Subject: Robot kit for our beginners' course

We write robotics courses and supply the hardware to a large chain of after-school academies. They reopen our price every year, so this must be a cheap kit and stay one. We need 10,000 a year.

The product is a small two-wheeled robot that pupils of about ten bolt together. It drives until it runs into something, backs off and turns away. They build it with a cross-head screwdriver and small spanners, without soldering, and the next class builds it again from the same parts. We would like them to see the circuit inside.

It must take our existing parts: M3 screws, and 3.2 mm holes on a 5 mm grid. Each drive must fit where our standard-size servos go: a body 40 by 20 mm, with fixing holes at 50 by 10 mm. Our sensors have three-way plugs at 2.54 mm pitch; keep at least six places free for them. Our programming lead ends in a six-position modular plug.

Ready to run, with its leads, it should stay within 180 mm wide, 160 mm long and 100 mm high, and under 500 g with cells. It must turn round in a lane 250 mm wide. On the level, at 6 V, we want 0.25 to 0.4 m/s. It must also get onto and up a 1 in 20 ramp.

It has to notice walls, boxes and chair legs at least 40 mm high, anywhere across its front, and tell left from right. The front must catch an obstacle before a wheel does. It will hit things at full speed all day.

The supply is 6 V, from cells that any shop sells. It should draw no more than 2 W when driving at its rated pull, and run for six hours of lessons on one set. Pupils change the cells between lessons. Cells put in backwards, or a wheel held fast, must do no damage. It is used indoors, on dusty floors.

The designer's answer:

**Turning in the lane**

The 250 mm lane settles the layout first. A steered car with a 65 mm wheelbase and 30 degrees of lock turns about a point 65 / tan 30 = 113 mm from the middle of its rear axle. With 60 mm more to the outer wheel, its circle is already 345 mm across. Two wheels driven separately turn on the spot, and they save the steering. So I take two gearmotors on one axis and let screw heads slide on the floor in place of a castor.

The tyres are 56 mm in diameter and 119 mm apart over their outsides. The base plate is 118 by 78 mm and lies with its top 7 mm above the floor. Two front skids touch the floor 65 mm ahead of the axle.

The robot will rock back. I estimate the centre of mass at 5 mm ahead of the axle and 34 mm up, so the nose lifts at 5/34 of g, or 1.4 m/s². At rated torque the motors give about 6 m/s². Two tail skids catch it, 45 mm behind the axle and 3.4 mm clear of the floor. That clearance allows a change of slope of 3.4/45, or 4.3 degrees, before the skids lift the tyres. The ramp's foot is 2.9 degrees. Skids only 1 mm clear would lift the tyres at 1.3 degrees.

**Speed from a small motor**

At 28 mm radius, 0.3 m/s is about 100 rpm. A 030-size can motor turns at 6,200 rpm at 6 V and fits the 20 mm wide servo body. Spur stages of 30 to 11 teeth at module 0.5 give 2.73 each. Three stages make 20:1 and over 0.8 m/s, which is too fast. Four make 55.3:1. With 5.6 V left after diode, fuse and bridge, that is 105 rpm and 0.31 m/s.

Rated torque at the wheel is 0.9 mN m × 55.3 × 0.7 = 0.035 N m, so both wheels push with 2 × 0.035 / 0.028 = 2.5 N. The ramp takes only 4.0 N / 20 = 0.2 N plus rolling drag. Speed sizes the gearing, and torque is in hand.

Three like compound gears and an output gear stand on two pin lines 10.25 mm apart. They are zinc die castings, because a motor stalled without a current limit puts 0.13 N m / 7.5 mm = 17.3 N on the last teeth. The pinion is hobbed brass. The output shaft runs in a bronze bush and, at its inner end, on a fixed pin. The middles of these supports are only 3.5 mm apart and the tyre's middle lies 8.5 mm outside the bush's, so 2 N on a wheel becomes about 5 N on the pin. I accept this short span because another gear turns on the same axis, right behind the shaft's inner end.

**What the pupils bolt together**

Plates, feelers and strips are 1.6 mm glass-epoxy, drilled and routed from panels, so they need no mould. The base plate weighs about 20 g. Steel of the same thickness would weigh about 81 g and use up two thirds of the mass I have in hand. Moulded ABS would be about a ninth as stiff.

The brackets are 1.2 mm steel from a progressive die, nickel plated: mild steel for the tall ones, high-strength HC420LA for the short ones. Plain sheet would hold 2.4 turns of M3. A drawn collar doubles that to 4.8 turns, which matters when every class rebuilds the robot. Gear cases, hubs, battery box and switch housings are moulded in ABS; at 10,000 kits a year, several of them used twice, I expect the tools to pay. The tyres are moulded rubber, stretched over a bead on the hub.

**Noticing a hit**

One wide bumper on one switch can't tell left from right. I use two feelers, each 78 by 18 mm, swinging on the studs of two front standoffs 10 mm apart. They reach 19.5 mm beyond each tyre. A button lies 15 mm out from each pivot and its own spring returns the feeler. The feeler meets the button's outer edge, 18 mm from the pivot, so 1.5 N there takes only 1.5 × 18 / 74 = 0.36 N at the feeler's tip. After 5.9 degrees the feeler stops on the switch housing, before the switch bottoms. Forward, it stops after 1.4 degrees on the stud of a post, which stands in a slot of the feeler 20 mm from the pivot. Without that post, a feeler snagged and pulled forward would meet the other one after 9.6 degrees, press its button and report the wrong side.

A fixed strip over each feeler keeps it on its stud. These strips stand 10 mm ahead of the feelers. They take a square hit and spare the switch housings, but then no button is pressed unless the wall is more than about 8 degrees off square. A narrow post near the middle is just as hard to feel: at 2.5 N of push it needs a lever of 27 N mm / 2.5 N = 11 mm from the pivot. In both cases the controller has to notice the rise in motor current.

**Cells and circuit**

Four AA cells give 6 V. AAA cells would be lighter, but hold about half the charge and would last about three hours. The gearmotors fill the space between the wheels, so the battery box stands over them on posts, 0.5 mm clear, right above the axle. The controller stands over the box in a clear polycarbonate case.

The board has twelve rows of three pins. The motors take two and the bumpers two, which leaves eight. Windows set off-centre admit a keyed plug one way round only. The battery has a different plug that fits nowhere else. All five leads run between the battery box and the right tyre, about 6 mm from the rubber.

A diode blocks the supply when the whole set is in backwards. The controller limits each motor to 0.2 A; with 6 V / 0.4 A = 15 ohm of winding, a blocked motor then takes 0.2² × 15 = 0.6 W.

**Building it, and changing cells**

The gearmotors, controller and switch modules come assembled. The pupil fits skids, bumper and brackets to the base, then the gearmotors, posts, feelers, battery box and controller, plugs in the leads and screws on the wheels. For new cells, two nuts free the controller, which folds aside on its leads, and a finger lifts the lid. Stacking battery and controller keeps the robot short, and those two nuts are the price.

**Check against the brief**

- Size: met, 158 by 138 mm at rest, 160 by 138 mm at most as the feelers swing, and 90 mm high over the wires.
- Mass: met by estimate, 410 g with cells.
- Lane: met. The feeler corners sweep a circle of 222 mm, or 224 mm with a feeler swung fully forward.
- Speed: met at 6 V, 0.31 m/s running free. Drag slows it to 0.25 m/s only at (1 − 0.25/0.307) × 3.17 mN m × 55.3 × 0.7 × 2 / 28 mm = 1.6 N, or 0.4 of its weight, far more than rolling takes. It falls below 0.25 m/s when the cells sag to about 5 V.
- Ramp: met, 2.9 degrees against 4.3.
- Front wider than the wheels: met, by 19.5 mm a side.
- Noticing obstacles: met by the buttons for hits out on either feeler, which lies below 29 mm. Missed by them for square hits and narrow posts near the middle; sensing those by current is to be tested. Current may not tell the side of a thin post within 16 mm of the middle, or of a 30 mm chair leg within 9 + √(15² − 5²) = 23 mm, where the leg meets a fixed strip before the feeler; may the robot treat both as straight ahead?
- Full-speed hits: to be tested. I estimate 19 to 25 N on a switch housing in the worst hit. This is the weakest spot. In mild steel its bracket would first yield at about 21 N, so the short brackets are of a steel with twice the yield strength: equally stiff, they yield at about 42 N. Trial pieces must show that it bends and draws without cracks before the short bracket is released.
- 6 V: met, 4 × 1.5 V.
- 2 W: to be tested. Each motor takes 0.13 A at rated pull; with about 0.05 A for the board that is 0.31 A, or 1.9 W. If the board draws the full 0.1 A of its 3.3 V supply, the sum passes 2 W. So the board, with its sensors, must be kept to 2 W / 6 V − 0.26 A = 0.07 A.
- Six hours: to be tested. About 2 Ah at 0.31 A gives 6.5 hours, with little to spare; level driving draws less.
- Cell change by pupils: possible with one spanner; the time is to be tested.
- A whole set reversed, and held wheels: to be tested. A single cell put in backwards: to be tested. The diode doesn't protect it, and if the other three drive current through it, it can leak or burst. The ribs that hold the contacts should prevent that: they stand 1.6 mm off the wall and the plus contact's pip only 0.9 mm, so the cell's flat end stops 0.7 mm short and the circuit stays open. Three of the four plus contacts have such a rib on one side of the cell only, so I want the current measured at each place, with several makes of cell. Where any flows, the box needs a stop on the cell's other side too.
- M3 screws and servo fixing: met, with a case of 40 by 20 mm and holes at 50 by 10 mm. 5 mm grid: met. The base plate has a hole at every place of the grid; with one only at every second place, parts with holes 15 mm apart wouldn't fit. This leaves webs of 1.8 mm. The worst hit, 25 N at 21.5 mm above the plate, bends it with 540 N mm. If only four webs carry that, they see 6 × 540 / (4 × 1.8 × 1.6²) = 176 N/mm², about half of what glass-epoxy bears in a single hit. Stress peaks at the holes and fatigue aren't in that sum; they must be worked out, and the plate put through repeated full-speed hits, before release. Six free sensor places: met, with eight. Programming plug: met, with a six-position jack whose mouth is 9.9 by 6.85 mm for a plug of 9.65 by 6.6 mm.
- Hand tools, no soldering: met, with a screwdriver and 5 and 5.5 mm spanners. Wear over many rebuilds: to be tested.
- Visible circuit: met, through the clear case.
- Dusty floors: not shown. The gears run in closed cases, but the controller's vents are open; the tyres' grip and the switches have to be tried in dust.
- Price: not costed. Parts, tools and assembly must be priced at 10,000 a year before the design is released.

design.py (build123d, millimetres) builds the pieces and their assembly, and ends with product, the parts list, where each made piece names the folder of its shop programs. Its other words: bodies: what moves as one, the first standing still; joins: how the copies of a body hold; joints: a tree, each at 0 in the pose drawn; holds_by: the pair that keeps a setting, or hand, or load; stops: copies that meet at the end of a range; couples: gears, screws, belts and cables; followers: pushed along until they touch; rolls: how it runs on the floor; cables: drawn only; order: each copy with the way it comes from, and how far; show: about six seconds of the product at work; along: threaded on before the wire is fixed; limbs: a latch, tab or flap that bends as part of its piece; yearly: how many are made in a year; spec: the ratings, loads, sizes and flows of such a product; drives: what moves each axis. Part 1 of 3:

FILE: design.py
"""Two-wheeled bumper robot of a bolt-together teaching kit. Its front is -y, its left +x."""
from math import acos, atan2, cos, degrees, pi, radians, tan

from build123d import *


# ---- Kit grid, plates and hardware
GRID, WIDE_GRID, MARGIN = 5, 10, 4
PLATE_T, PLATE_R, KIT_HOLE = 1.6, 2, 3.2
BASE_HOLES, FEELER_HOLES, STEM_HOLES, STRIP_HOLES = (15, 23), (15, 3), (1, 11), (15, 1)
M3, M3_PITCH = 3, 0.5
PAN_D, PAN_H, BINDING_D, BINDING_H, SCREW_POINT = 5.5, 2, 6.3, 1.9, 0.35  # M3 heads to JIS B 1111
SHORT_SCREW, LONG_SCREW = 5, 8
FOOT_SCREW = 4  # ends flush with its collar, under the nut of the switch strip
NUT_AF, NUT_H, NUT_HEX_H, NUT_FLANGE_D, NUT_FLANGE_T = 5.5, 3.4, 2.1, 7.8, 0.7
POST_AF, SHORT_POST, TALL_POST, STUD_L, POST_THREAD_L = 5, 20, 30, 6, 7
TAPPER_D, TAPPER_HEAD_D, TAPPER_HEAD_H, TAPPER_PILOT, TAPPER_HOLE = 2.2, 4.2, 1.8, 1.8, 2.4
BRACKET_T, BRACKET_W, BRACKET_BEND_R, BRACKET_CORNER_R, BRACKET_HOLE_AT = 1.2, 8, 0.6, 0.8, 6
FOOT_HOLES, SHORT_HOLES, TALL_HOLES = 2, 2, 3
COLLAR_D, COLLAR_H = M3 + BRACKET_T, 1.2  # the plain sheet is too thin to tap: a drawn collar gives a nut's length of thread
SPACER_D, SPACER_T = 6, 2  # leaves the feelers 0.4 of end play
DRAFT, FINE_DRAFT, CORE_DRAFT, COVE = 1, 0.5, 0.6, 0.3
SHUT_DRAFT = 4  # edges of notches and windows where one half of a mould shuts on the other

# ---- Places on the base plate
SIDES = (1, -1)
BASE_Z = PAN_H + NUT_H
BASE_TOP = BASE_Z + PLATE_T
EDGE_X, FRONT_Y = 35, -55  # outer hole column, first hole row
PIVOT_X, MID_POST_Y = 5, -25
STOP_X, STOP_SLOT_W = 25, 4  # a post's stud in a slot of each feeler ends its forward swing
FEELER_Z = BASE_TOP + SHORT_POST
STEM_Z = FEELER_Z + SPACER_T
STEM_Y = MID_POST_Y - GRID * (STEM_HOLES[1] - 1) / 2
BUMPER_FACE_Y = -41  # front of the short brackets
STRIP_Y, STRIP_Z = BUMPER_FACE_Y + BRACKET_T, BASE_TOP + BRACKET_HOLE_AT
SWITCH_X = 20
MOTOR_ROWS, TAB_X = (-5, 45), 31
AXLE_Y, AXLE_Z = 10, BASE_TOP + BRACKET_HOLE_AT + 1.5 * WIDE_GRID
PACK_Y, PACK_HOLE_Y, PACK_POST_X = 10, 35, 15  # battery box and controller share one hole pattern
REAR_POST_X = 5  # clear of the rear brackets' feet
TAIL_X, TAIL_Y = 15, 55  # tail skids: screw heads right under the plate, so high that the tyres keep their load at a ramp's foot

# ---- Gearmotor, in the case of a standard servo, greased for life. Names ending in _X are distances from the robot's middle plane
CASE_L, CASE_W, CASE_R, CASE_WALL, CASE_MID = 40, 20, 1.5, 1.3, 10
END_X, CASE_X, DECK_X, CEILING_X, NOSE_X = 5, 10, 30.2, 41, 46
DECK_T, COVER_T, NOSE_D, NOSE_LIP = 1.4, 1.4, 12.4, 1
TAB_L, TAB_W, TAB_T, TAB_R = 58, 18, 2, 2
CASE_SCREW_AT, CASE_SCREW_L, CASE_SEAT, CASE_BOSS_D, CASE_PILOT_L = (17.2, 7.2), 30, 2, 4.1, 8.5
SPIGOT_L, SPIGOT_T, SPIGOT_H, SPIGOT_PLAY = 5, 1, 1, 0.05
LEAD_D, LEAD_NOTCH, LEAD_GRIP = 1, 2.3, 0.8  # a lead is squeezed by a fifth where it leaves a case
BEND_RATIO = 3.1  # a wire's bend radius, in diameters
LEAD_X = CASE_X - LEAD_GRIP / 2
MODULE, PRESSURE_ANGLE, SHIFT, BACKLASH = 0.5, 20, 0.4, 0.05
PINION_TEETH, WHEEL_TEETH, STAGES = 11, 30, 4
CENTRES = MODULE * (PINION_TEETH + WHEEL_TEETH) / 2
STAGE_RATIO = WHEEL_TEETH / PINION_TEETH
GEAR_X, GEAR_STEP, WHEEL_FACE, END_PLAY = 30.5, 2.5, 2, 0.1
COMPOUND_H, OUTPUT_FACE = 2 * GEAR_STEP - END_PLAY, GEAR_STEP - END_PLAY
GEAR_TOP_X = GEAR_X + STAGES * GEAR_STEP
PIN_D, PIN_L, PIN_BORE, GEAR_BORE, PIN_SEAT, PIN_BOSS_D, PIN_X = 1.5, 14, 1.6, 1.55, 1.52, 3.8, 27.9
PIN_KNURL_D, PIN_KNURL_L, PIN_RIDGES, PIN_RIDGE_W = 1.72, 2, 6, 0.25
MOTOR_D, MOTOR_FLATS, MOTOR_L, MOTOR_BOSS_D, MOTOR_BOSS_H = 15.5, 12, 18.6, 5, 1.2  # 030 can
MOTOR_SHAFT_D, MOTOR_TAG_Y, MOTOR_TAG_W, MOTOR_TAG_T, MOTOR_TAG_L = 1.5, 4.2, 1.5, 0.3, 2.2
MOTOR_X = DECK_X - DECK_T
PINION_BORE, PINION_FACE, MOTOR_KNURL_D = MOTOR_SHAFT_D, 2.5, 1.58
PINION_PASS, SADDLE_W, SADDLE_H, SADDLE_PLAY = 7.2, 7, 3, 0.03  # the deck's hole passes the pinion, so two saddles centre the can
SHAFT_D, SHAFT_FLATS, SHAFT_END_X, SHAFT_CHAMFER = 5.95, 4.8, 50, 0.3
OUTPUT_BORE, GEAR_SEAT_D = 6, 6.05  # the seat is knurled
SHOULDER_D, SHOULDER_T = 7.5, 0.5  # stops the gear, and a pull on the wheel ends with it on the bush
SHAFT_X = GEAR_X + 3 * GEAR_STEP
SHAFT_L = SHAFT_END_X - SHAFT_X
SHAFT_FLAT_L, SHAFT_TAP_L, SHAFT_DRILL_L, TAP_DRILL = 3.9, 4.5, 6.2, 2.5
PIN_BUSH_BORE, PIN_BUSH_D, PIN_BUSH_L, PIN_BUSH_SEAT, SEAT_DRILL, SEAT_DRILL_L = 1.54, 3.03, 3, 3, 2.9, 3.5  # in the shaft's inner end
BUSH_BORE, BUSH_D, BUSH_L, BUSH_SEAT, BUSH_CHAMFER, BUSH_LEAD_IN = 6, 9, 4, 8.9, 0.25, 1.1  # bush to ISO 2795
BUSH_X = NOSE_X - NOSE_LIP - BUSH_L
MOTOR_RPM, MOTOR_STALL, MOTOR_RATED, GEAR_EFFICIENCY = 6200, 0.0034, 0.0009, 0.7  # at 6 V; N m
VOLTS, MOTOR_VOLTS = 6, 5.6  # diode, fuse and bridge take the rest
IDLE_AMPS, STALL_AMPS, LIMIT_AMPS = 0.03, 0.4, 0.2  # the controller's limit leaves 0.6 W in a blocked motor

# ---- Wheel
WHEEL_X, WHEEL_W, TYRE_R, TYRE_SHOULDER = 43.5, 16, AXLE_Z, 1.2
RIBS, RIB_H, RIB_L, GROOVE_W, TYRE_STRETCH = 36, 0.6, 13.4, 1.2, 0.4
HUB_R, HUB_WALL, HUB_FACE_T = 23.3, 1.5, 2
BEAD_H, BEAD_W = 0.4, 1.1
SPOKES, WINDOW_OUT, WINDOW_TIP, WINDOW_ANGLE, WINDOW_R = 6, 20, 9, 33, 2
SPOKE_HOLE_D, SPOKE_HOLE_AT, RECESS_D = 2.2, 10.3, 10
HUB_WEB_T, HUB_SOCKET_D, HUB_SOCKET_L, HUB_PLAY = 1.8, 9.4, 3.5, 0.12
HUB_RIB_T, HUB_RIB_H, HUB_RIB_FROM = 1.2, 8, 13

# ---- Battery box for four IEC LR6 (AA) cells; heights are above its flanges' underside
PACK_Z = BASE_TOP + TALL_POST
BOX_W, BOX_L, BOX_R, BOX_WALL, BOX_UNDER, BOX_FLOOR = 60, 62, 0.8, 1.6, 1.5, 2.7
BOX_END_H, BOX_HUMP_H, HUMP_TOP, HUMP_FOOT, HUMP_R = 17.6, 20.1, 24, 27.5, 3
FLANGE_W, FLANGE_T, FLANGE_HOLES = 38, 2.8, 4
PANEL_W, PANEL_FOOT, PANEL_H, PANEL_R, PANEL_DEPTH = 55, 3.8, 14.6, 3, 0.25  # it ends above the flange
LATCH_W, LATCH_Z, LATCH_H, DETENT_Z, DETENT_H = 5.6, 17.4, 2, 7.5, 3.4
CELL_D, CELL_L, CELL_PITCH, CELL_PIP_D, CELL_PIP_H = 14.3, 50.3, 14.6, 5.1, 1.2
CELL_Z = BOX_FLOOR + CELL_D / 2
CELL_YS = [CELL_PITCH * (k - 1.5) for k in range(4)]
BAY_X = BOX_W / 2 - BOX_WALL
CONTACT_T, CONTACT_H, END_CONTACT_W, CONTACT_R = 0.3, 12.4, 10, 1
BRIDGE_W = CELL_PITCH + END_CONTACT_W
PIP_D, PIP_H, DIMPLE_D, DIMPLE_H = 2.5, 0.6, 2, 0.5
TAG_W, TAG_H, TAG_HOLE, TAG_R = 3, 2.6, 1, 0.5  # the end contacts' solder tag
CLIP_T, CLIP_LAP, CLIP_SLOT, DIVIDER_T, DIVIDER_H, DIVIDER_L = 1.25, 1, 0.4, 1.2, 4, 44
SPRING_D, SPRING_WIRE, SPRING_COILS, SPRING_FREE = 4.6, 0.45, 3.5, 7.8  # 4.2 N on a cell
SPRING_L = 2 * (BAY_X - CONTACT_T) - PIP_H - CELL_L
LID_T, LID_PLAY, LID_LEG_T, LID_BARB, LID_RIB_T, CELL_PLAY = 1.4, 0.15, 1.2, 0.85, 1, 0.5
BARB_LAND, BARB_BACK, KEEPER_W, KEEPER_YS, PAD_T, PAD_L = 0.2, 45, 2.2, (-7, 7), 1.1, 42  # the back of the right barbs in degrees
LIFT_W, LIFT_OUT, LIFT_R = 9, 3, 1.5  # the lid's finger tab, which stands out of the right wall
BOX_COVE = 0.6  # inside corners of the box
LID_X = BAY_X  # the drafted walls stand 0.15 further out at the lid's height
BATTERY_LEAD_D, OUTLET_W, OUTLET_Z = 1.3, 1.1, 17  # each wire is pressed down into a notch behind its tag

# ---- Controller; heights are above the top of its floor
FLOOR_Z, FLOOR_T, FLOOR_R, FLOOR_HOLES = PACK_Z + FLANGE_T + SHORT_POST, 1.8, 3, 11
RIM_Z = FLOOR_Z + FLOOR_T
SHELL_W, SHELL_H, SHELL_R, SHELL_WALL, SHELL_DRAFT, SHELL_EDGE = 58, 14.7, 2.5, 1.5, 1.5, 1.2
BOARD_W, BOARD_R, BOARD_T, BOARD_Z = 54, 1.5, 1.2, 4.9
BOARD_TOP = BOARD_Z + BOARD_T
BOARD_HOLES = [(s * x, y) for x, y in ((13.5, -23.8), (18, 23.8)) for s in SIDES]
PILLAR_D, PILLAR_BORE, PILLAR_TOP_T, BOSS_D, BOARD_SCREW_L = 6.6, 4.5, 1.5, 4.5, 8
TOWER_W, TOWER_L, TOWER_H, TOWER_NOTCH, TOWER_FLUTE = 21.6, 16.2, 20, 1.2, (0.3, 2.7)  # at its foot; flutes: deep, long
TOWER_Y = (TOWER_L - SHELL_W) / 2  # its front is the cover's front wall
JACK_W, JACK_L, JACK_H, JACK_DEPTH = 17, 11, 13.6, 10
JACK_MOUTH = [(9.9, 6.85), (6.1, 7.8), (4.1, 8.8)]  # six-position modular plug (TIA-1096, 9.65 x 6.6) and its latch
HEADER_PITCH, HEADER_X, HEADER_YS, HEADER_H = 2.54, 21.3, (-23.8, -17, -3.8), 2.5
HEADER_PIN, HEADER_PIN_UP, HEADER_PIN_DOWN, HEADER_DRILL = 0.64, 8.3, 3, 1
PORT_W, PORT_L, PORT_R, SKIRT_T, SKIRT_H = 9, 5.6, 0.5, 1.5, 4.4  # a skirted window over each header
PORT_X = HEADER_X + 0.4  # the windows lie off their pins, so a plug's key enters one way round only
PORT_PLUG_T, PORT_PLUG_L, PORT_KEY = 2.5, 14, (0.8, 0.8, 10)  # three-way servo plug at 2.54, and its key
SINK_X, SINK_OUT, SINK_YS, SINK_CORNER, SINK_DEPTH = 12.4, 26.8, (-8.6, 1), (5.6, 3.4), 0.4  # the sunken field round each rear port
BANK_X, BANK_Y, BANK_L = 11, -20.2, 14  # the sunken field round the front ports
STEPS, STEP_X, STEP_W, STEP_L, STEP_PITCH, STEP_DEPTH = 4, 14, 5, 2.8, 3.5, 0.4  # small fields in it, one beside each row of pins
FIELDS, KEY_FIELD, FIELD_DEPTH = [(-2.5, 8.4, 7.6), (2.5, 4.6, 2.6)], (3.4, 4.4), 0.3  # shallow fields between the vents (middle, width, length) and at each key's root
EYE_Y, EYE_W, EYE_L, EYE_H, EYE_WALL = 23.2, 8, 8, 18.6, 1.1
CHANNEL_W, CHANNEL_YS = 7.6, (7.6, 18.6)  # the shallow channel from the lamps' slot to the receiver's hood
RECEIVER_W, RECEIVER_T, RECEIVER_H, RECEIVER_LENS, RECEIVER_LEGS, RECEIVER_PITCH = 5, 2.8, 6.95, 2, 3.5, 2.54
RECEIVER_Y = EYE_Y + RECEIVER_LENS / 2
KEY_X, KEY_Y, KEY_ROOT, KEY_FRONT, KEY_END, KEY_W, KEY_NECK, KEY_GAP = 11, 22, 9.5, 17, 25.2, 6, 4.4, 1
KNOB_D, KNOB_H, KNOB_FLUTES, KNOB_FLUTE_D = 5.4, 2, 8, 0.9
PLUNGER_D, TACT_W, TACT_L, TACT_H, PLUNGER_GAP = 2.2, 4.2, 3.2, 2.5, 0.4
PLUNGER_RIB_T, PLUNGER_RIB_TOP, PLUNGER_RIB_TIP = 1.1, 5, 3  # two crossed ribs: thick, and across at each end
VENT_X, VENT_Y, WELL_W, WELL_L, WELL_DEPTH, VENT_SLOT = 8.3, -0.8, 5, 12.6, 0.4, (1.6, 7.4)
SLIDE_X, SLIDE_BODY, SLIDE_PITCH, LEVER_W, LEVER_H, SLIDE_THROW = -8.8, (8.6, 4.4, 4.4), 2, 1.5, 5, 2  # the power switch lies under the board, at the rear wall
LAMP_Y, LAMP_SLOT, SIDE_RIB_Y, SIDE_RIB, SIDE_RIB_FOOT = 9.3, (6, 1.4), 13.5, (4, 1.4), 2
BUZZER_AT, BUZZER_D, BUZZER_H = (-18.5, 15.8), 9, 5.5
SOCKET_W, SOCKET_H, SOCKET_L, SOCKET_BACK, SOCKET_PITCH = 5.9, 4.8, 6, 1.6, 2  # JST PH, for the battery alone
PLUG_W, PLUG_H, PLUG_IN, PLUG_OUT, PLUG_HEAD_H, PLUG_KEY = 4.7, 3.4, 4.8, 2, 4.5, 1.4
GRIP = 0.04  # interference of plugs, header pins and the button on its stem
SOCKET_X, SOCKET_Y = -SHELL_W / 2 - 1, 9.2  # the battery socket's mouth stands proud of the right wall, to leave the plug's head free

# ---- Switch module; x across, y up from the button's axis, z forward from the board's face
BUTTON_Z, MODULE_Y = STRIP_Z + 15.5, STRIP_Y + PLATE_T
MODULE_W, MODULE_TOP, MODULE_DROP = 17, 6.7, BUTTON_Z - STRIP_Z
HOUSING_H, HOUSING_D, HOUSING_WALL, HOUSING_R, HOUSING_BORE = 16, 10.4, 1.35, 1, 9.2
EAR_W, EAR_L, EAR_DROP, EAR_R, PIN_NOTCH = 3.6, 2.4, 5.5, 0.5, 4.8
ARROW_W, ARROW_H, ARROW_Y, ARROW_DEPTH = 2.4, 1.4, 5.6, 0.2
HOOK_X, HOOK_T, HOOK_W, HOOK_BARB, HOOK_TIP, HOOK_WINDOW = 5.9, 1.15, 5.2, 0.5, 1.4, 1.3
SWITCH_W, SWITCH_H, SWITCH_PINS, SWITCH_TRAVEL, STEM_TOP, SWITCH_STEM = 5.8, 5.2, 4.5, 2, 10, (2, 3)
BUTTON_D, BUTTON_H, BUTTON_CHAMFER, BUTTON_DIMPLE, BUTTON_FRONT = 8.4, 5.2, 1.1, 0.7, 12.6
BUTTON_LUGS, BUTTON_LUG_W, BUTTON_LUG_T, HOOK_PLAY = 11.6, 4, 1, 0.25
MODULE_HEADER_Y = -7.3
FEELER_BACK, FEELER_FORWARD = 5.9, 1.4  # degrees to the housing, with the button 0.3 short of its end, and to the stop post's stud

UP, DOWN, FORWARD, BACK = (0, 0, 1), (0, 0, -1), (0, -1, 0), (0, 1, 0)
ON_FLOOR = (Align.CENTER, Align.CENTER, Align.MIN)
HANGING = (Align.CENTER, Align.CENTER, Align.MAX)


def level(z):
    return Plane.XY.offset(z)


def edges_at(builder, z):
    """The edges that lie flat at the height z."""
    return builder.edges().filter_by(Plane.XY).filter_by_position(Axis.Z, z - 0.01, z + 0.01)


def lean(height, angle):
    """How far a drafted wall moves over its height."""
    return height * tan(radians(angle))


# ================================================================ plates and brackets
def plate_size(holes, pitch):
    return [(n - 1) * pitch + 2 * MARGIN for n in holes]


def perforated_plate(holes, pitch):
    with BuildPart() as plate:
        with BuildSketch():
            RectangleRounded(*plate_size(holes, pitch), PLATE_R)
            with GridLocations(pitch, pitch, *holes):
                Circle(KIT_HOLE / 2, mode=Mode.SUBTRACT)
        extrude(amount=PLATE_T)
    return plate.part


def make_base_plate():
    return perforated_plate(BASE_HOLES, GRID)


def make_feeler():
    """It has a slot for the stop post's stud toward each end, so it fits either side of the robot."""
    plate, slot_x = perforated_plate(FEELER_HOLES, GRID), GRID * (FEELER_HOLES[0] - 1) / 2 + PIVOT_X - STOP_X
    with BuildPart() as feeler:
        add(plate)
        with BuildSketch(), Locations([(s * slot_x, GRID / 2) for s in SIDES]):
            SlotOverall(GRID + STOP_SLOT_W, STOP_SLOT_W, rotation=90)
        extrude(amount=PLATE_T, mode=Mode.SUBTRACT)
    return feeler.part


def make_stem_strip():
    return perforated_plate(STEM_HOLES, GRID)


def make_switch_strip():
    return perforated_plate(STRIP_HOLES, GRID)


def leg_holes(count):
    """Distances of a bracket leg's holes from the other leg's outer face."""
    return [BRACKET_HOLE_AT + k * WIDE_GRID for k in range(count)]


def leg_length(count):
    return leg_holes(count)[-1] + MARGIN


# The tapped holes of foot and upright. The short bracket's upright has plain ones, for the strip's bolt
SHORT_TAPS, TALL_TAPS = (leg_holes(FOOT_HOLES), []), (leg_holes(FOOT_HOLES), leg_holes(TALL_HOLES))


def angle_bracket(upright_holes, taps):
    """The foot runs along +x, the upright along +z."""
    inner_faces = level(BRACKET_T), Plane((BRACKET_T, 0, 0), x_dir=UP, z_dir=(1, 0, 0))
    foot, upright = leg_length(FOOT_HOLES), leg_length(upright_holes)
    with BuildPart() as bracket:
        with BuildSketch(Plane.XZ) as section:
            Rectangle(foot, BRACKET_T, align=Align.MIN)
            Rectangle(BRACKET_T, upright, align=Align.MIN)
            fillet(section.vertices().sort_by_distance((BRACKET_T, BRACKET_T, 0))[0], BRACKET_BEND_R)
            fillet(section.vertices().sort_by_distance((0, 0, 0))[0], BRACKET_BEND_R + BRACKET_T)
        extrude(amount=BRACKET_W / 2, both=True)
        tips = bracket.edges().filter_by(Axis.Z).group_by(Axis.X)[-1] + bracket.edges().filter_by(Axis.X).group_by(Axis.Z)[-1]
        fillet(tips, BRACKET_CORNER_R)
        for face, count, tapped in zip(inner_faces, (FOOT_HOLES, upright_holes), taps):
            for at in leg_holes(count):
                with Locations(face), Locations((at, 0)):
                    if at in tapped:
                        Cylinder(COLLAR_D / 2, COLLAR_H, align=ON_FLOOR)
                    Hole((M3 if at in tapped else KIT_HOLE) / 2, BRACKET_T + COLLAR_H)
    return bracket.part


def bracket_threads(taps):
    length = BRACKET_T + COLLAR_H
    return [m3_thread([x, 0, 0], [x, 0, length]) for x in taps[0]] + [m3_thread([0, 0, z], [length, 0, z]) for z in taps[1]]


def make_short_bracket():
    return angle_bracket(SHORT_HOLES, SHORT_TAPS)


def make_tall_bracket():
    return angle_bracket(TALL_HOLES, TALL_TAPS)


# ================================================================ gearmotor: the output axis is z, the motor lies toward +x
CASE_SCREWS = [(CASE_MID + a * CASE_SCREW_AT[0], b * CASE_SCREW_AT[1]) for a in SIDES for b in SIDES]
CASE_H = DECK_X - CASE_X
DECK_L, DECK_W = CASE_L - 2 * lean(CASE_H, FINE_DRAFT), CASE_W - 2 * lean(CASE_H, FINE_DRAFT)


def make_gear_case():
    """The middle of the case: it holds the motor, and its deck carries both gear pins."""
    under_deck = CASE_H - DECK_T
    with BuildPart() as case:
        with BuildSketch(), Locations((CASE_MID, 0)):
            RectangleRounded(CASE_L, CASE_W, CASE_R)
        extrude(amount=CASE_H, taper=FINE_DRAFT)
        with BuildSketch(), Locations((CASE_MID, 0)):
            RectangleRounded(CASE_L - 2 * CASE_WALL, CASE_W - 2 * CASE_WALL, CASE_R / 3)
        extrude(amount=under_deck, taper=FINE_DRAFT, mode=Mode.SUBTRACT)
        fillet(edges_at(case, under_deck), COVE)
        # Two saddles on the can's round sides set the pinion's mesh
        seat = MOTOR_D / 2 + SADDLE_PLAY
        with BuildSketch(level(under_deck)), Locations((2 * CENTRES, 0)):
            Rectangle(MOTOR_D + 2 * SPIGOT_T, SADDLE_W)
        extrude(amount=-SADDLE_H, taper=DRAFT)
        with Locations((2 * CENTRES, 0, under_deck)):
            Cone(seat + lean(SADDLE_H, DRAFT), seat, SADDLE_H, align=HANGING, mode=Mode.SUBTRACT)
        # Four ribs on the motor's flats keep it from turning
        rib_reach = (CASE_W - MOTOR_FLATS) / 2 - CASE_WALL / 2
        with BuildSketch(level(under_deck)), Locations((2 * CENTRES, 0)), GridLocations(MOTOR_FLATS / 2, MOTOR_FLATS + rib_reach, 2, 2):
            Rectangle(CASE_WALL, rib_reach)
        extrude(amount=-MOTOR_L / 2, taper=FINE_DRAFT)
        # Pin bosses, with a thrust collar under the first and the second gear
        for x, gear_x in ((0, GEAR_X + GEAR_STEP), (CENTRES, GEAR_X)):
            top = gear_x - CASE_X - END_PLAY / 2
            with BuildSketch(level(under_deck)), Locations((x, 0)):
                Circle(PIN_BOSS_D / 2)
            extrude(amount=PIN_X - CASE_WALL - MOTOR_X, taper=DRAFT)
            with Locations((x, 0, CASE_H)):
                Cylinder(PIN_BOSS_D / 2, top - CASE_H, align=ON_FLOOR)
            with Locations((x, 0, top)):
                Cylinder(PIN_SEAT / 2, top - PIN_X + CASE_X, align=HANGING, mode=Mode.SUBTRACT)
        # Spigots that locate the gear cover
        inset = 2 * (CASE_WALL + SPIGOT_PLAY) + SPIGOT_T
        with BuildSketch(level(CASE_H)), Locations((CASE_MID, 0)):
            with GridLocations(DECK_L - inset, 1, 2, 1):
                Rectangle(SPIGOT_T, SPIGOT_L)
            with GridLocations(CASE_L / 2, DECK_W - inset, 2, 2):
                Rectangle(SPIGOT_L, SPIGOT_T)
        extrude(amount=SPIGOT_H)
        with BuildSketch(level(under_deck)):
            with Locations(CASE_SCREWS):
                Circle(TAPPER_HOLE / 2)
            with Locations((2 * CENTRES, 0)):
                Circle(PINION_PASS / 2)
        extrude(amount=DECK_T, mode=Mode.SUBTRACT)
    return case.part


def make_gear_cover():
    """The outer end of the case, with the two mounting tabs and the seat of the bush."""
    ceiling, nose = CEILING_X - DECK_X, NOSE_X - DECK_X
    top = ceiling + COVER_T
    with BuildPart() as cover:
        with BuildSketch(), Locations((CASE_MID, 0)):
            RectangleRounded(DECK_L, DECK_W, CASE_R)
        extrude(amount=top, taper=FINE_DRAFT)
        fillet(cover.edges().group_by(Axis.Z)[-1], CASE_R / 2)
        with BuildSketch(level(TAB_X - DECK_X)), Locations((CASE_MID, 0)):
            RectangleRounded(TAB_L, TAB_W, TAB_R)
            with GridLocations(MOTOR_ROWS[1] - MOTOR_ROWS[0], GRID, 2, 3):
                Circle(KIT_HOLE / 2, mode=Mode.SUBTRACT)
        extrude(amount=TAB_T)
        with BuildSketch(level(top)):
            Circle(NOSE_D / 2)
        extrude(amount=nose - top, taper=DRAFT)
        with BuildSketch(level(top)), Locations((CENTRES, 0)):
            Circle(PIN_BOSS_D / 2)
        extrude(amount=COVER_T / 3, taper=30)
        with BuildSketch(), Locations((CASE_MID, 0)):
            RectangleRounded(DECK_L - 2 * CASE_WALL, DECK_W - 2 * CASE_WALL, CASE_R / 3)
        extrude(amount=ceiling, taper=FINE_DRAFT, mode=Mode.SUBTRACT)
        fillet(edges_at(cover, ceiling), COVE)
        # Screw bosses in the corners, and the seats of bush and middle pin
        with BuildSketch(level(ceiling)), Locations(CASE_SCREWS):
            Circle(CASE_BOSS_D / 2 + lean(ceiling, FINE_DRAFT))
        extrude(amount=-ceiling, taper=FINE_DRAFT)
        with BuildSketch(), Locations(CASE_SCREWS):
            Circle(TAPPER_PILOT / 2 + lean(CASE_PILOT_L / 2, CORE_DRAFT))
        extrude(amount=CASE_PILOT_L, taper=CORE_DRAFT, mode=Mode.SUBTRACT)
        with Locations((CENTRES, 0, GEAR_TOP_X - DECK_X)):
            Cylinder(PIN_BOSS_D / 2, CEILING_X - GEAR_TOP_X, align=ON_FLOOR)
            Cylinder(PIN_BORE / 2, PIN_X + PIN_L - GEAR_TOP_X + END_PLAY, align=ON_FLOOR, mode=Mode.SUBTRACT)
        with Locations((0, 0, ceiling)):
            Cone(BUSH_SEAT / 2 + BUSH_CHAMFER, BUSH_SEAT / 2, BUSH_LEAD_IN, align=ON_FLOOR, mode=Mode.SUBTRACT)
            Cylinder(BUSH_SEAT / 2, nose - NOSE_LIP - ceiling, align=ON_FLOOR, mode=Mode.SUBTRACT)
            Cylinder(BUSH_BORE / 2 + 2 * BUSH_CHAMFER, nose, align=ON_FLOOR, mode=Mode.SUBTRACT)
    return cover.part


def make_end_cover():
    """The inner end of the case; z = 0 is its outer face."""
    height, pocket = CASE_X - END_X, TAPPER_HEAD_D / 2 + 0.2
    corners = [(x + (pocket if x > CASE_MID else -pocket), y + (pocket if y > 0 else -pocket)) for x, y in CASE_SCREWS]
    with BuildPart() as cover:
        with BuildSketch(level(height)), Locations((CASE_MID, 0)):
            RectangleRounded(CASE_L, CASE_W, CASE_R)
        extrude(amount=-height, taper=DRAFT)
        with BuildSketch(level(height)), Locations((CASE_MID, 0)):
            Rectangle(CASE_L - 2 * CASE_WALL, CASE_W - 2 * CASE_WALL)
            with GridLocations(2 * (CASE_SCREW_AT[0] + pocket), 2 * (CASE_SCREW_AT[1] + pocket), 2, 2):
                RectangleRounded(4 * pocket + 2 * CASE_WALL, 4 * pocket + 2 * CASE_WALL, pocket + CASE_WALL, mode=Mode.SUBTRACT)
        extrude(amount=COVER_T - height, taper=DRAFT, mode=Mode.SUBTRACT)
        fillet(edges_at(cover, COVER_T), COVE)
        # Open corner seats for the screw heads
        with BuildSketch(), Locations(corners):
            RectangleRounded(4 * pocket, 4 * pocket, pocket)
        extrude(amount=CASE_SEAT, mode=Mode.SUBTRACT)
        with Locations(CASE_SCREWS):
            Cylinder(TAPPER_HOLE / 2, height, align=ON_FLOOR, mode=Mode.SUBTRACT)
        # Spigots that enter the case, and a pad that holds the motor against the deck
        with BuildSketch(level(COVER_T)), Locations((CASE_MID, 0)):
            with GridLocations(1, CASE_W - 2 * CASE_WALL - SPIGOT_T / 2, 1, 2):
                Rectangle(2 * SPIGOT_L, 2 * SPIGOT_T)
        extrude(amount=height - COVER_T, taper=DRAFT)
        with BuildSketch(level(height)), Locations((CASE_MID, 0)):
            with GridLocations(1, CASE_W - 2 * (CASE_WALL + SPIGOT_PLAY) - SPIGOT_T, 1, 2):
                Rectangle(1.8 * SPIGOT_L, SPIGOT_T)
        extrude(amount=SPIGOT_H)
        with Locations((2 * CENTRES, 0, COVER_T)):
            Cylinder(MOTOR_BOSS_D / 4, MOTOR_X - MOTOR_L - MOTOR_BOSS_H - END_X - COVER_T, align=ON_FLOOR)
        # The notch that grips the lead
        with Locations((CASE_MID + CASE_L / 2, 0, height)):
            Box(4 * CASE_WALL, LEAD_NOTCH, LEAD_GRIP, align=HANGING, mode=Mode.SUBTRACT)
    return cover.part


def tip_radius(teeth, shift):
    return MODULE * (teeth / 2 + 1 + shift)


def gear_outline(teeth, shift):
    """Involute spur teeth, one of them on +x."""
    angle = radians(PRESSURE_ANGLE)
    base, tip = MODULE * teeth / 2 * cos(angle), tip_radius(teeth, shift)
    root = tip - 2.25 * MODULE

    def flank(r, tooth, way):
        roll = acos(min(1, base / r))
        half = (pi / 2 + 2 * shift * tan(angle) - BACKLASH / MODULE) / teeth + tan(angle) - angle - tan(roll) + roll
        return Vector(r, 0).rotate(Axis.Z, 360 * tooth / teeth + way * degrees(half))

    with BuildSketch(mode=Mode.PRIVATE) as outline:
        with BuildLine():
            for k in range(teeth):
                for way in SIDES:
                    Line(flank(root, k, way), flank(base, k, way))
                    ThreePointArc(flank(base, k, way), flank((base + tip) / 2, k, way), flank(tip, k, way))
                ThreePointArc(flank(tip, k, -1), flank(tip, k, 0), flank(tip, k, 1))
                ThreePointArc(flank(root, k, 1), flank(root, k + 0.5, 0), flank(root, k + 1, -1))
        make_face()
    return outline.sketch


def double_d(diameter, across):
    """A round with two flats, which face along y."""
    with BuildSketch(mode=Mode.PRIVATE) as outline:
        Circle(diameter / 2)
        Rectangle(2 * diameter, across, mode=Mode.INTERSECT)
    return outline.sketch


def make_pinion():
    teeth = gear_outline(PINION_TEETH, SHIFT)
    with BuildPart() as pinion:
        extrude(teeth, amount=PINION_FACE, dir=(0, 0, 1))
        Hole(PINION_BORE / 2)
    return pinion.part


def make_compound_gear():
    large, small = gear_outline(WHEEL_TEETH, -SHIFT), gear_outline(PINION_TEETH, SHIFT)
    with BuildPart() as gear:
        extrude(large, amount=WHEEL_FACE, dir=(0, 0, 1))
        extrude(small, amount=COMPOUND_H, dir=(0, 0, 1))
        Hole(GEAR_BORE / 2)
    return gear.part


def make_output_gear():
    teeth = gear_outline(WHEEL_TEETH, -SHIFT)
    with BuildPart() as gear:
        extrude(teeth, amount=OUTPUT_FACE, dir=(0, 0, 1))
        Hole(OUTPUT_BORE / 2)
    return gear.part


def make_output_shaft():
    """A knurled seat and a shoulder for the gear at z = 0, and flats for the hub at the far end, which is tapped M3."""
    point, shoulder = 1 / tan(radians(59)), OUTPUT_FACE + SHOULDER_T
    with BuildPart() as shaft:
        with BuildSketch(Plane.XZ):
            Polygon((PIN_BUSH_SEAT / 2, 0), (GEAR_SEAT_D / 2, 0), (GEAR_SEAT_D / 2, OUTPUT_FACE), (SHOULDER_D / 2, OUTPUT_FACE), (SHOULDER_D / 2, shoulder), (SHAFT_D / 2, shoulder),
                    (SHAFT_D / 2, SHAFT_L), (M3 / 2, SHAFT_L), (M3 / 2, SHAFT_L - SHAFT_TAP_L),
                    (TAP_DRILL / 2, SHAFT_L - SHAFT_TAP_L), (TAP_DRILL / 2, SHAFT_L - SHAFT_DRILL_L), (0, SHAFT_L - SHAFT_DRILL_L - point * TAP_DRILL / 2),
                    (0, SEAT_DRILL_L + point * SEAT_DRILL / 2), (SEAT_DRILL / 2, SEAT_DRILL_L), (SEAT_DRILL / 2, PIN_BUSH_L), (PIN_BUSH_SEAT / 2, PIN_BUSH_L), align=None)
        revolve(axis=Axis.Z)
        chamfer([edges_at(shaft, z).sort_by(SortBy.RADIUS)[-1] for z in (0, SHAFT_L)], SHAFT_CHAMFER)
        with Locations((0, 0, SHAFT_L)), GridLocations(1, SHAFT_FLATS + SHAFT_D, 1, 2):
            Box(SHAFT_D, SHAFT_D, SHAFT_FLAT_L, align=HANGING, mode=Mode.SUBTRACT)
    return shaft.part


def make_bush():
    with BuildPart() as bush:
        Cylinder(BUSH_D / 2, BUSH_L, align=ON_FLOOR)
        Hole(BUSH_BORE / 2)
        chamfer(bush.edges().filter_by(GeomType.CIRCLE), BUSH_CHAMFER)
    return bush.part


def make_pin_bush():
    with BuildPart() as bush:
        Cylinder(PIN_BUSH_D / 2, PIN_BUSH_L, align=ON_FLOOR)
        chamfer(bush.edges().filter_by(GeomType.CIRCLE), BUSH_CHAMFER)
        Hole(PIN_BUSH_BORE / 2)
    return bush.part


def make_gear_pin():
    """Its knurled end bites into the deck."""
    with BuildPart() as pin:
        Cylinder(PIN_D / 2, PIN_L, align=ON_FLOOR)
        chamfer(pin.edges().filter_by(GeomType.CIRCLE), PIN_D / 10)
        with Locations((0, 0, PIN_D / 5)), PolarLocations(PIN_KNURL_D / 4, PIN_RIDGES):
            Box(PIN_KNURL_D / 2, PIN_RIDGE_W, PIN_KNURL_L, align=ON_FLOOR)
    return pin.part


def make_motor_can():
    """z = 0 is the face that bears on the deck. The rear boss is open, so an anvil can back the shaft while the pinion is pressed on, flush with its tip."""
    can = double_d(MOTOR_D, MOTOR_FLATS)
    with BuildPart() as motor:
        extrude(can, amount=MOTOR_L, dir=(0, 0, -1))
        Cylinder(MOTOR_BOSS_D / 2, MOTOR_BOSS_H, align=ON_FLOOR)
        with Locations((0, 0, -MOTOR_L)):
            Cylinder(MOTOR_BOSS_D / 2, MOTOR_BOSS_H, align=HANGING)
            with GridLocations(1, 2 * MOTOR_TAG_Y, 1, 2):
                Box(MOTOR_TAG_W, MOTOR_TAG_T, MOTOR_TAG_L, align=HANGING)
        Hole(MOTOR_SHAFT_D / 2 + 0.02)
    return motor.part


def make_motor_rotor():
    with BuildPart() as rotor:
        with Locations((0, 0, GEAR_X - MOTOR_X)):
            Cylinder(MOTOR_SHAFT_D / 2, GEAR_X - MOTOR_X + MOTOR_L + MOTOR_BOSS_H / 2, align=HANGING)
            Cylinder(MOTOR_KNURL_D / 2, PINION_FACE, align=ON_FLOOR)
        chamfer(rotor.edges().group_by(Axis.Z)[-1], MOTOR_SHAFT_D / 10)
    return rotor.part


def make_capacitor():
    """A ceramic disc whose leads end on the motor's tags; the origin is on the motor's axis."""
    disc_x, disc_d, disc_t, wire = -5.5, 4, 1.8, 0.5
    with BuildPart() as capacitor:
        with Locations((disc_x, 0)):
            Cylinder(disc_d / 2, disc_t)
        fillet(capacitor.edges().filter_by(GeomType.CIRCLE), disc_t / 3)
        with BuildSketch(level(-wire / 2)):
            with Locations((disc_x, 0)):
                Rectangle(wire, 2 * MOTOR_TAG_Y)
            with Locations((disc_x - wire / 2, 0)), GridLocations(1, 2 * MOTOR_TAG_Y, 1, 2):
                Rectangle(-disc_x + (wire - MOTOR_TAG_W) / 2, wire, align=(Align.MIN, Align.CENTER))
        extrude(amount=wire)
    return capacitor.part


# ================================================================ wheel: z = 0 is its inner face
RIM_WAIST = HUB_R + lean((WHEEL_W - BEAD_W) / 2, DRAFT)
HUB_SEAT = SHAFT_END_X - WHEEL_X


def bead_outline(edge, waist):
    """A rim or a tyre's bore from the inner face to the outer, with the bead that keeps the tyre on."""
    low, high = (WHEEL_W - BEAD_W) / 2, (WHEEL_W + BEAD_W) / 2
    return [(edge, 0), (waist, low), (waist + BEAD_H, low + BEAD_H), (waist + BEAD_H, high - BEAD_H), (waist, high), (edge, WHEEL_W)]


def make_hub():
    under_face, floor = WHEEL_W - HUB_FACE_T, HUB_SEAT + HUB_WEB_T
    recess, cup, rim = RECESS_D / 2, RECESS_D / 2 + HUB_WALL, HUB_R - HUB_WALL
    socket = double_d(SHAFT_D + HUB_PLAY, SHAFT_FLATS + HUB_PLAY)
    with BuildPart() as hub:
        with BuildSketch(Plane.XZ) as section:
            Polygon(*bead_outline(HUB_R, RIM_WAIST), (recess, WHEEL_W), (recess - lean(WHEEL_W - floor, DRAFT), floor), (KIT_HOLE / 2, floor), (KIT_HOLE / 2, HUB_SEAT - HUB_SOCKET_L),
                    (HUB_SOCKET_D / 2, HUB_SEAT - HUB_SOCKET_L), (HUB_SOCKET_D / 2 + lean(HUB_SOCKET_L, DRAFT), HUB_SEAT), (cup - lean(under_face - HUB_SEAT, DRAFT), HUB_SEAT),
                    (cup, under_face), (rim - lean(under_face, CORE_DRAFT), under_face), (rim, 0), align=None)
            fillet(section.vertices().filter_by(lambda v: abs(v.Y - under_face) < 0.01), 2 * COVE)
        revolve(axis=Axis.Z)
        extrude(socket, amount=HUB_SEAT, dir=(0, 0, 1), mode=Mode.SUBTRACT)
        # Six windows, one of them on +y
        flare = WINDOW_OUT * tan(radians(WINDOW_ANGLE))
        with BuildSketch(mode=Mode.PRIVATE) as window:
            Polygon((WINDOW_TIP, 0), (WINDOW_TIP + WINDOW_OUT, -flare), (WINDOW_TIP + WINDOW_OUT, flare), align=None)
            Circle(WINDOW_OUT, mode=Mode.INTERSECT)
            fillet(window.vertices(), WINDOW_R)
        with BuildSketch(level(under_face)):
            with PolarLocations(0, SPOKES, start_angle=90):
                add(window.sketch)
            with PolarLocations(SPOKE_HOLE_AT, SPOKES):
                Circle(SPOKE_HOLE_D / 2)
        extrude(amount=HUB_FACE_T, mode=Mode.SUBTRACT)
        # A rib behind each spoke
        rib = HUB_R - HUB_WALL / 2 - HUB_RIB_FROM
        with BuildSketch(level(under_face)), PolarLocations(HUB_RIB_FROM + rib / 2, SPOKES):
            Rectangle(rib, HUB_RIB_T)
        extrude(amount=-HUB_RIB_H, taper=CORE_DRAFT)
    return hub.part


def make_tyre():
    """Its bore is moulded small, to grip the rim, and has a lead-in at each side."""
    # Drawn as moulded: stretched on the rim its tread is 0.7 larger across
    carcass, bore = TYRE_R - RIB_H, HUB_R - TYRE_STRETCH
    with BuildPart() as tyre:
        with BuildSketch(Plane.XZ) as section:
            Polygon((carcass, 0), (carcass, WHEEL_W), *bead_outline(bore, bore)[::-1], align=None)
            chamfer(section.vertices().filter_by(lambda v: v.X < HUB_R and abs(v.Y - WHEEL_W / 2) > BEAD_W), TYRE_STRETCH)
            fillet(section.vertices().group_by(Axis.X)[-1], TYRE_SHOULDER)
        revolve(axis=Axis.Z)
        with BuildSketch(level((WHEEL_W - RIB_L) / 2)):
            Circle(TYRE_R)
            Circle(carcass - RIB_H, mode=Mode.SUBTRACT)
            with PolarLocations(carcass, RIBS, start_angle=180 / RIBS):
                Rectangle(4 * RIB_H, GROOVE_W, mode=Mode.SUBTRACT)
        extrude(amount=RIB_L)
    return tyre.part


# ================================================================ battery box
CONTACTS = [(1, -CELL_PITCH, BRIDGE_W), (1, CELL_PITCH, BRIDGE_W), (-1, 0, BRIDGE_W), (-1, CELL_YS[0], END_CONTACT_W), (-1, CELL_YS[3], END_CONTACT_W)]  # wall, middle, width
BRIDGES, END_CONTACTS = CONTACTS[:3], CONTACTS[3:]
LID_SEAT, LATCH_TOP = BOX_END_H - LID_T, LATCH_Z + LATCH_H / 2
BARBS = [(1, LATCH_TOP - END_PLAY, LATCH_TOP - END_PLAY), (-1, LATCH_TOP, LATCH_TOP - LID_BARB / tan(radians(BARB_BACK)))]  # wall, and the heights of the back's root and tip


def hump_section(drop, bottom, half_length):
    """Side view of the box's top, lowered by drop, down to bottom; it lies in the plane x = 0."""
    shift = drop * tan(atan2(BOX_HUMP_H - BOX_END_H, HUMP_FOOT - HUMP_TOP) / 2)
    half = [(half_length, bottom), (half_length, BOX_END_H - drop), (HUMP_FOOT - shift, BOX_END_H - drop), (HUMP_TOP - shift, BOX_HUMP_H - drop)]
    with BuildSketch(Plane.YZ, mode=Mode.PRIVATE) as section:
        Polygon(*half, *[(-y, z) for y, z in half[::-1]], align=None)
        fillet(section.vertices().filter_by(lambda v: abs(v.X) < HUMP_TOP + 0.1), HUMP_R - drop)
        fillet(section.vertices().filter_by(lambda v: abs(abs(v.X) - HUMP_FOOT + shift) < 0.01), HUMP_R + drop)
    return section.sketch


def box_windows():
    """Wall, middle along y, height of the middle, width and height of each opening in the side walls."""
    latches = [(s, y, LATCH_Z, LATCH_W, LATCH_H) for s in SIDES for y in (-CELL_PITCH, CELL_PITCH)]
    detents = [(s, y, DETENT_Z, LATCH_W, DETENT_H) for s, y, _ in BRIDGES]
    return latches + detents


def panel_floor():
    with BuildSketch(Plane.XZ.offset(BOX_L / 2 - lean(PANEL_H - BOX_UNDER, FINE_DRAFT) - PANEL_DEPTH), mode=Mode.PRIVATE) as panel:
        with Locations((0, PANEL_FOOT)):
            Rectangle(PANEL_W, PANEL_H - PANEL_FOOT, align=(Align.CENTER, Align.MIN))
        fillet(panel.vertices().group_by(Axis.Y)[-1], PANEL_R)
    return panel.sketch


def make_battery_box():
    side_view, panel = hump_section(0, 0, BOX_L), panel_floor()
    with BuildPart() as box:
        with BuildSketch(level(BOX_UNDER)):
            RectangleRounded(BOX_W, BOX_L, BOX_R)
        extrude(amount=BOX_HUMP_H, taper=FINE_DRAFT)
        extrude(side_view, amount=BOX_W, both=True, mode=Mode.INTERSECT)
        # The shallow panel in the front wall
        extrude(panel, amount=BOX_WALL, dir=FORWARD, mode=Mode.SUBTRACT)
        # Mounting flanges on the kit's grid
        with BuildSketch():
            RectangleRounded(FLANGE_W, 2 * (PACK_HOLE_Y + MARGIN), MARGIN)
            Rectangle(BOX_W, BOX_L - BOX_WALL, mode=Mode.SUBTRACT)
            with GridLocations(WIDE_GRID, 2 * PACK_HOLE_Y, FLANGE_HOLES, 2):
                Circle(KIT_HOLE / 2, mode=Mode.SUBTRACT)
        extrude(amount=FLANGE_T)
        with BuildSketch(level(BOX_FLOOR)):
            Rectangle(2 * BAY_X, BOX_L - 2 * BOX_WALL)
        extrude(amount=BOX_HUMP_H, taper=-FINE_DRAFT, mode=Mode.SUBTRACT)
        fillet(edges_at(box, BOX_FLOOR), BOX_COVE)
        # Dividers between the cells, blended into the floor
        with BuildSketch(level(BOX_FLOOR)), GridLocations(1, CELL_PITCH, 1, 3):
            SlotOverall(DIVIDER_L, DIVIDER_T)
        extrude(amount=DIVIDER_H, taper=DRAFT)
        fillet(edges_at(box, BOX_FLOOR).filter_by(lambda e: abs(e.center().X) < DIVIDER_L / 2 + COVE and abs(e.center().Y) < CELL_YS[3]), BOX_COVE)
        # An angle rib at each edge of each contact, with a seat that holds it above the cove; the lid rests on the outer ones
        for wall, middle, width in CONTACTS:
            for way in SIDES:
                corners = [(-BOX_WALL / 2, 0), (CLIP_SLOT, 0), (CLIP_SLOT, -CLIP_LAP), (CLIP_SLOT + CLIP_T, -CLIP_LAP), (CLIP_SLOT + CLIP_T, CLIP_T), (-BOX_WALL / 2, CLIP_T)]
                with BuildSketch(level(BOX_FLOOR)):
                    Polygon(*[(wall * (BAY_X - a), middle + way * (width / 2 + SPIGOT_PLAY + b)) for a, b in corners[::-wall * way]], align=None)
                extrude(amount=LID_SEAT - BOX_FLOOR, dir=(0, 0, 1), taper=FINE_DRAFT)
                with Locations((wall * BAY_X, middle + way * (width - CLIP_LAP) / 2, BOX_FLOOR)):
                    Box(2 * (CLIP_SLOT + COVE), 3 * CLIP_LAP, BOX_COVE, align=ON_FLOOR)
        for wall, y, z, width, height in box_windows():
            with Locations((wall * (BAY_X + BOX_WALL), y, z)):
                Box(2 * BOX_WALL, width, height, mode=Mode.SUBTRACT)
        # A notch behind each end contact's tag, open to the rim and flared there, takes and grips its wire
        foot, throat = OUTLET_Z - BATTERY_LEAD_D / 2, BOX_HUMP_H - OUTLET_W
        half = [(OUTLET_W / 2, foot), (OUTLET_W / 2 + lean(throat - foot, DRAFT), throat), (OUTLET_W, BOX_HUMP_H)]
        with BuildSketch(Plane.YZ.offset(-BAY_X)), Locations([(y, 0) for _, y, _ in END_CONTACTS]):
            Polygon(*half, *[(-y, z) for y, z in half[::-1]], align=None)
        extrude(amount=-BOX_WALL, mode=Mode.SUBTRACT)
        # A notch for the lid's finger tab
        with BuildSketch(level(BOX_HUMP_H - LID_T - END_PLAY)), Locations((-BOX_W / 2, 0)):
            Rectangle(4 * BOX_WALL, LIFT_W + 4 * LID_PLAY)
        extrude(amount=2 * LID_T, taper=-DRAFT, mode=Mode.SUBTRACT)
    return box.part

def make_battery_lid():
    """In the box's coordinates. Four barbs catch 0.7 deep in the upper windows. The left pair is square-backed, and the lid tips up about it; the backs of the right pair are ramps."""
    half_length = BOX_L / 2 - BOX_WALL
    outside, inside = hump_section(0, LID_SEAT - 1, half_length), hump_section(LID_T, 0, half_length + 1)
    foot, pad = LID_SEAT + END_PLAY, FLOOR_Z - PACK_Z - BOX_HUMP_H - END_PLAY
    with BuildPart() as lid:
        extrude(outside, amount=LID_X, both=True)
        extrude(inside, amount=BOX_W, both=True, mode=Mode.SUBTRACT)
        for side, root, tip in BARBS:
            leg = [(-LID_LEG_T, foot), (0, foot), (LID_BARB, tip - BARB_LAND), (LID_BARB, tip), (0, root), (0, BOX_HUMP_H - LID_T), (-LID_LEG_T, BOX_HUMP_H - LID_T)]
            with BuildSketch(*[Plane.XZ.offset(y) for y in (-CELL_PITCH, CELL_PITCH)]):
                Polygon(*[(side * (LID_X + x), z) for x, z in leg[::side]], align=None)
            extrude(amount=LATCH_W / 2 - 2 * LID_PLAY, both=True)
        # Keepers over the right wall's bridge contact; the legs keep the other two down, and the lid itself the tags of the end contacts
        with Locations([(LID_LEG_T / 2 - LID_X, y, foot) for y in KEEPER_YS]):
            Box(LID_LEG_T, KEEPER_W, BOX_HUMP_H - LID_T - foot, align=ON_FLOOR)
        # Two ribs keep the cells down
        with BuildSketch(level(BOX_HUMP_H - LID_T)), GridLocations(CELL_L / 2, 1, 2, 1):
            Rectangle(LID_RIB_T, 2 * CELL_YS[3] + LID_T)
        extrude(amount=CELL_Z + CELL_D / 2 + CELL_PLAY - BOX_HUMP_H + LID_T, taper=DRAFT)
        # Two pads over those ribs reach up to the controller: they back it when a plug goes in, and back the lid in a fall
        with BuildSketch(level(BOX_HUMP_H)), GridLocations(CELL_L / 2, 1, 2, 1):
            Rectangle(PAD_T, PAD_L)
        extrude(amount=pad, taper=DRAFT)
        # A finger under this tab lifts the lid off its two right barbs
        with BuildSketch(level(BOX_HUMP_H)), Locations((-BOX_W / 2 - LIFT_OUT, 0)):
            RectangleRounded(LIFT_W, LIFT_W, LIFT_R, align=(Align.MIN, Align.CENTER))
        extrude(amount=-LID_T)
    return lid.part


CONTACT_MID = BOX_FLOOR + BOX_COVE + CONTACT_H / 2
PIP_AT, DIMPLE_AT = CELL_Z - CONTACT_MID, DETENT_Z + DETENT_H / 2 - DIMPLE_D / 2 - DIMPLE_H - CONTACT_MID
TAG_AT = OUTLET_Z - CONTACT_MID


def contact_outline(width, tagged):
    """Corners and their radii; a solder tag stands above the plate, clear of the cells."""
    half = [(width / 2, -CONTACT_H / 2, CONTACT_R), (width / 2, CONTACT_H / 2, CONTACT_R)]
    if tagged:
        half += [(TAG_W / 2, CONTACT_H / 2, TAG_R), (TAG_W / 2, CONTACT_H / 2 + TAG_H, TAG_R)]
    return half + [(-x, y, r) for x, y, r in half[::-1]]


def contact_plate(width, pips, dimples, tags):
    """z = 0 lies on the box's wall. A pip meets a cell's cap or centres a spring; the dimple catches in a window."""
    corners = contact_outline(width, tags)
    with BuildPart() as plate:
        with BuildSketch() as blank:
            Polygon(*[(x, y) for x, y, _ in corners], align=None)
            for x, y, r in corners:
                fillet(blank.vertices().sort_by_distance((x, y, 0))[0], r)
            for at in tags:
                with Locations(at):
                    Circle(TAG_HOLE / 2, mode=Mode.SUBTRACT)
        extrude(amount=CONTACT_T)
        for x, y in pips:
            for z, mode in ((CONTACT_T, Mode.ADD), (0, Mode.SUBTRACT)):
                with Locations((x, y, z)):
                    Cone(PIP_D / 2 + PIP_H, PIP_D / 2, PIP_H, align=ON_FLOOR, mode=mode)
        for x, y in dimples:
            for z, mode in ((0, Mode.ADD), (CONTACT_T, Mode.SUBTRACT)):
                with Locations((x, y, z)):
                    Cone(DIMPLE_D / 2, DIMPLE_D / 2 + DIMPLE_H, DIMPLE_H, align=HANGING, mode=mode)
    return plate.part


def make_bridge_contact():
    return contact_plate(BRIDGE_W, [(s * CELL_PITCH / 2, PIP_AT) for s in SIDES], [(0, DIMPLE_AT)], [])


def make_end_contact():
    return contact_plate(END_CONTACT_W, [(0, PIP_AT)], [], [(0, TAG_AT)])


def make_cell_spring():
    with BuildPart() as spring:
        Cylinder(SPRING_D / 2, SPRING_L, align=ON_FLOOR)
        Hole(SPRING_D / 2 - SPRING_WIRE)
    return spring.part


def make_cell():
    with BuildPart() as cell:
        Cylinder(CELL_D / 2, CELL_L - CELL_PIP_H, align=ON_FLOOR)
        chamfer(cell.edges().filter_by(GeomType.CIRCLE), 0.4)
        Cylinder(CELL_PIP_D / 2, CELL_L, align=ON_FLOOR)
    return cell.part


# ================================================================ controller
HEADERS = [(s * HEADER_X, y) for s in SIDES for y in HEADER_YS]
HEADER_PINS = [(x + a * HEADER_PITCH, y + b * HEADER_PITCH / 2) for x, y in HEADERS for b in SIDES for a in (-1, 0, 1)]
PORTS = [(s * PORT_X, y) for s in SIDES for y in HEADER_YS]
# The header rows that take the leads, all on the right side: right switch, left switch, right motor, left motor
LEAD_PORTS = [(-HEADER_X, HEADER_YS[k] + b * HEADER_PITCH / 2) for k, b in ((0, 1), (1, 1), (2, -1), (2, 1))]
CEILING = SHELL_H - SHELL_WALL


def make_controller_floor():
    """z = 0 is its top."""
    inner = SHELL_W - 2 * (SHELL_WALL + END_PLAY) - SPIGOT_T
    with BuildPart() as floor:
        with BuildSketch():
            RectangleRounded(SHELL_W, 2 * (PACK_HOLE_Y + MARGIN), FLOOR_R)
        extrude(amount=-FLOOR_T)
        fillet(floor.edges().group_by(Axis.Z)[-1], FLOOR_T / 4)
        with GridLocations(GRID, 2 * PACK_HOLE_Y, FLOOR_HOLES, 2):
            Hole(KIT_HOLE / 2)
        # Hollow pillars carry the board and sink the screw heads
        with BuildSketch(), Locations(BOARD_HOLES):
            Circle(PILLAR_D / 2)
        extrude(amount=BOARD_Z, taper=FINE_DRAFT)
        fillet(edges_at(floor, 0).filter_by(GeomType.CIRCLE).filter_by(lambda e: abs(e.radius - PILLAR_D / 2) < 0.01), COVE)
        with BuildSketch(level(-FLOOR_T)), Locations(BOARD_HOLES):
            Circle(PILLAR_BORE / 2)
        extrude(amount=FLOOR_T + BOARD_Z - PILLAR_TOP_T, taper=FINE_DRAFT, mode=Mode.SUBTRACT)
        with Locations(BOARD_HOLES):
            Hole(TAPPER_HOLE / 2)
        # Spigots that locate the cover
        with BuildSketch():
            with GridLocations(1, inner, 1, 2):
                Rectangle(SPIGOT_L, 1.1 * SPIGOT_T)
            with GridLocations(inner, 2 * HEADER_X, 2, 2):
                Rectangle(1.1 * SPIGOT_T, SPIGOT_L)
        extrude(amount=SPIGOT_H)
    return floor.part


def sunken_fields(z, grown):
    """Plan of the fields round the motor ports and the front ports, grown all round, as far as the middle of the walls."""
    with BuildSketch(level(z), mode=Mode.PRIVATE) as plan:
        inner, out, front, rear = SINK_X - grown, SINK_OUT + grown, SINK_YS[0] - grown, SINK_YS[1] + grown
        Polygon((inner, front), (out, front), (out, rear), (inner + SINK_CORNER[0], rear), (inner, rear - SINK_CORNER[1]), align=None)
        with Locations(((BANK_X + SINK_OUT) / 2, BANK_Y)):
            Rectangle(SINK_OUT - BANK_X + 2 * grown, BANK_L + 2 * grown)
        mirror(about=Plane.YZ)
        RectangleRounded(SHELL_W - SHELL_WALL, SHELL_W - SHELL_WALL, SHELL_R, mode=Mode.INTERSECT)
    return plan.sketch


def rim_notches():
    """Room in the cover's rim for the battery socket, at the right, and the power switch's lever, at the rear."""
    wall, play = (SHELL_W - SHELL_WALL) / 2, 2 * COVE
    socket_top, lever_top = BOARD_Z + END_PLAY, BOARD_Z - (SLIDE_BODY[1] - LEVER_W) / 2 + COVE
    with BuildPart(mode=Mode.PRIVATE) as notches:
        with BuildSketch(), Locations((-wall, SOCKET_Y)):
            Rectangle(3 * SHELL_WALL, SOCKET_W + play + 2 * lean(socket_top, SHUT_DRAFT))
        extrude(amount=socket_top, taper=SHUT_DRAFT)
        with BuildSketch(), Locations((SLIDE_X, wall)):
            Rectangle(LEVER_W + SLIDE_THROW + play + 2 * lean(lever_top, SHUT_DRAFT), 3 * SHELL_WALL)
        extrude(amount=lever_top, taper=SHUT_DRAFT)
    return notches.part


def key_outline(z, grown):
    """Plan of both keys, each a paddle on a neck, grown all round but at the root."""
    neck, paddle, front, end = KEY_NECK / 2 + grown, KEY_W / 2 + grown, KEY_FRONT - grown, KEY_END + grown
    half = [(neck, KEY_ROOT), (neck, front), (paddle, front), (paddle, end)]
    with BuildSketch(level(z), mode=Mode.PRIVATE) as plan, GridLocations(2 * KEY_X, 1, 2, 1):
        Polygon(*half, *[(-x, y) for x, y in half[::-1]], align=None)
    return plan.sketch
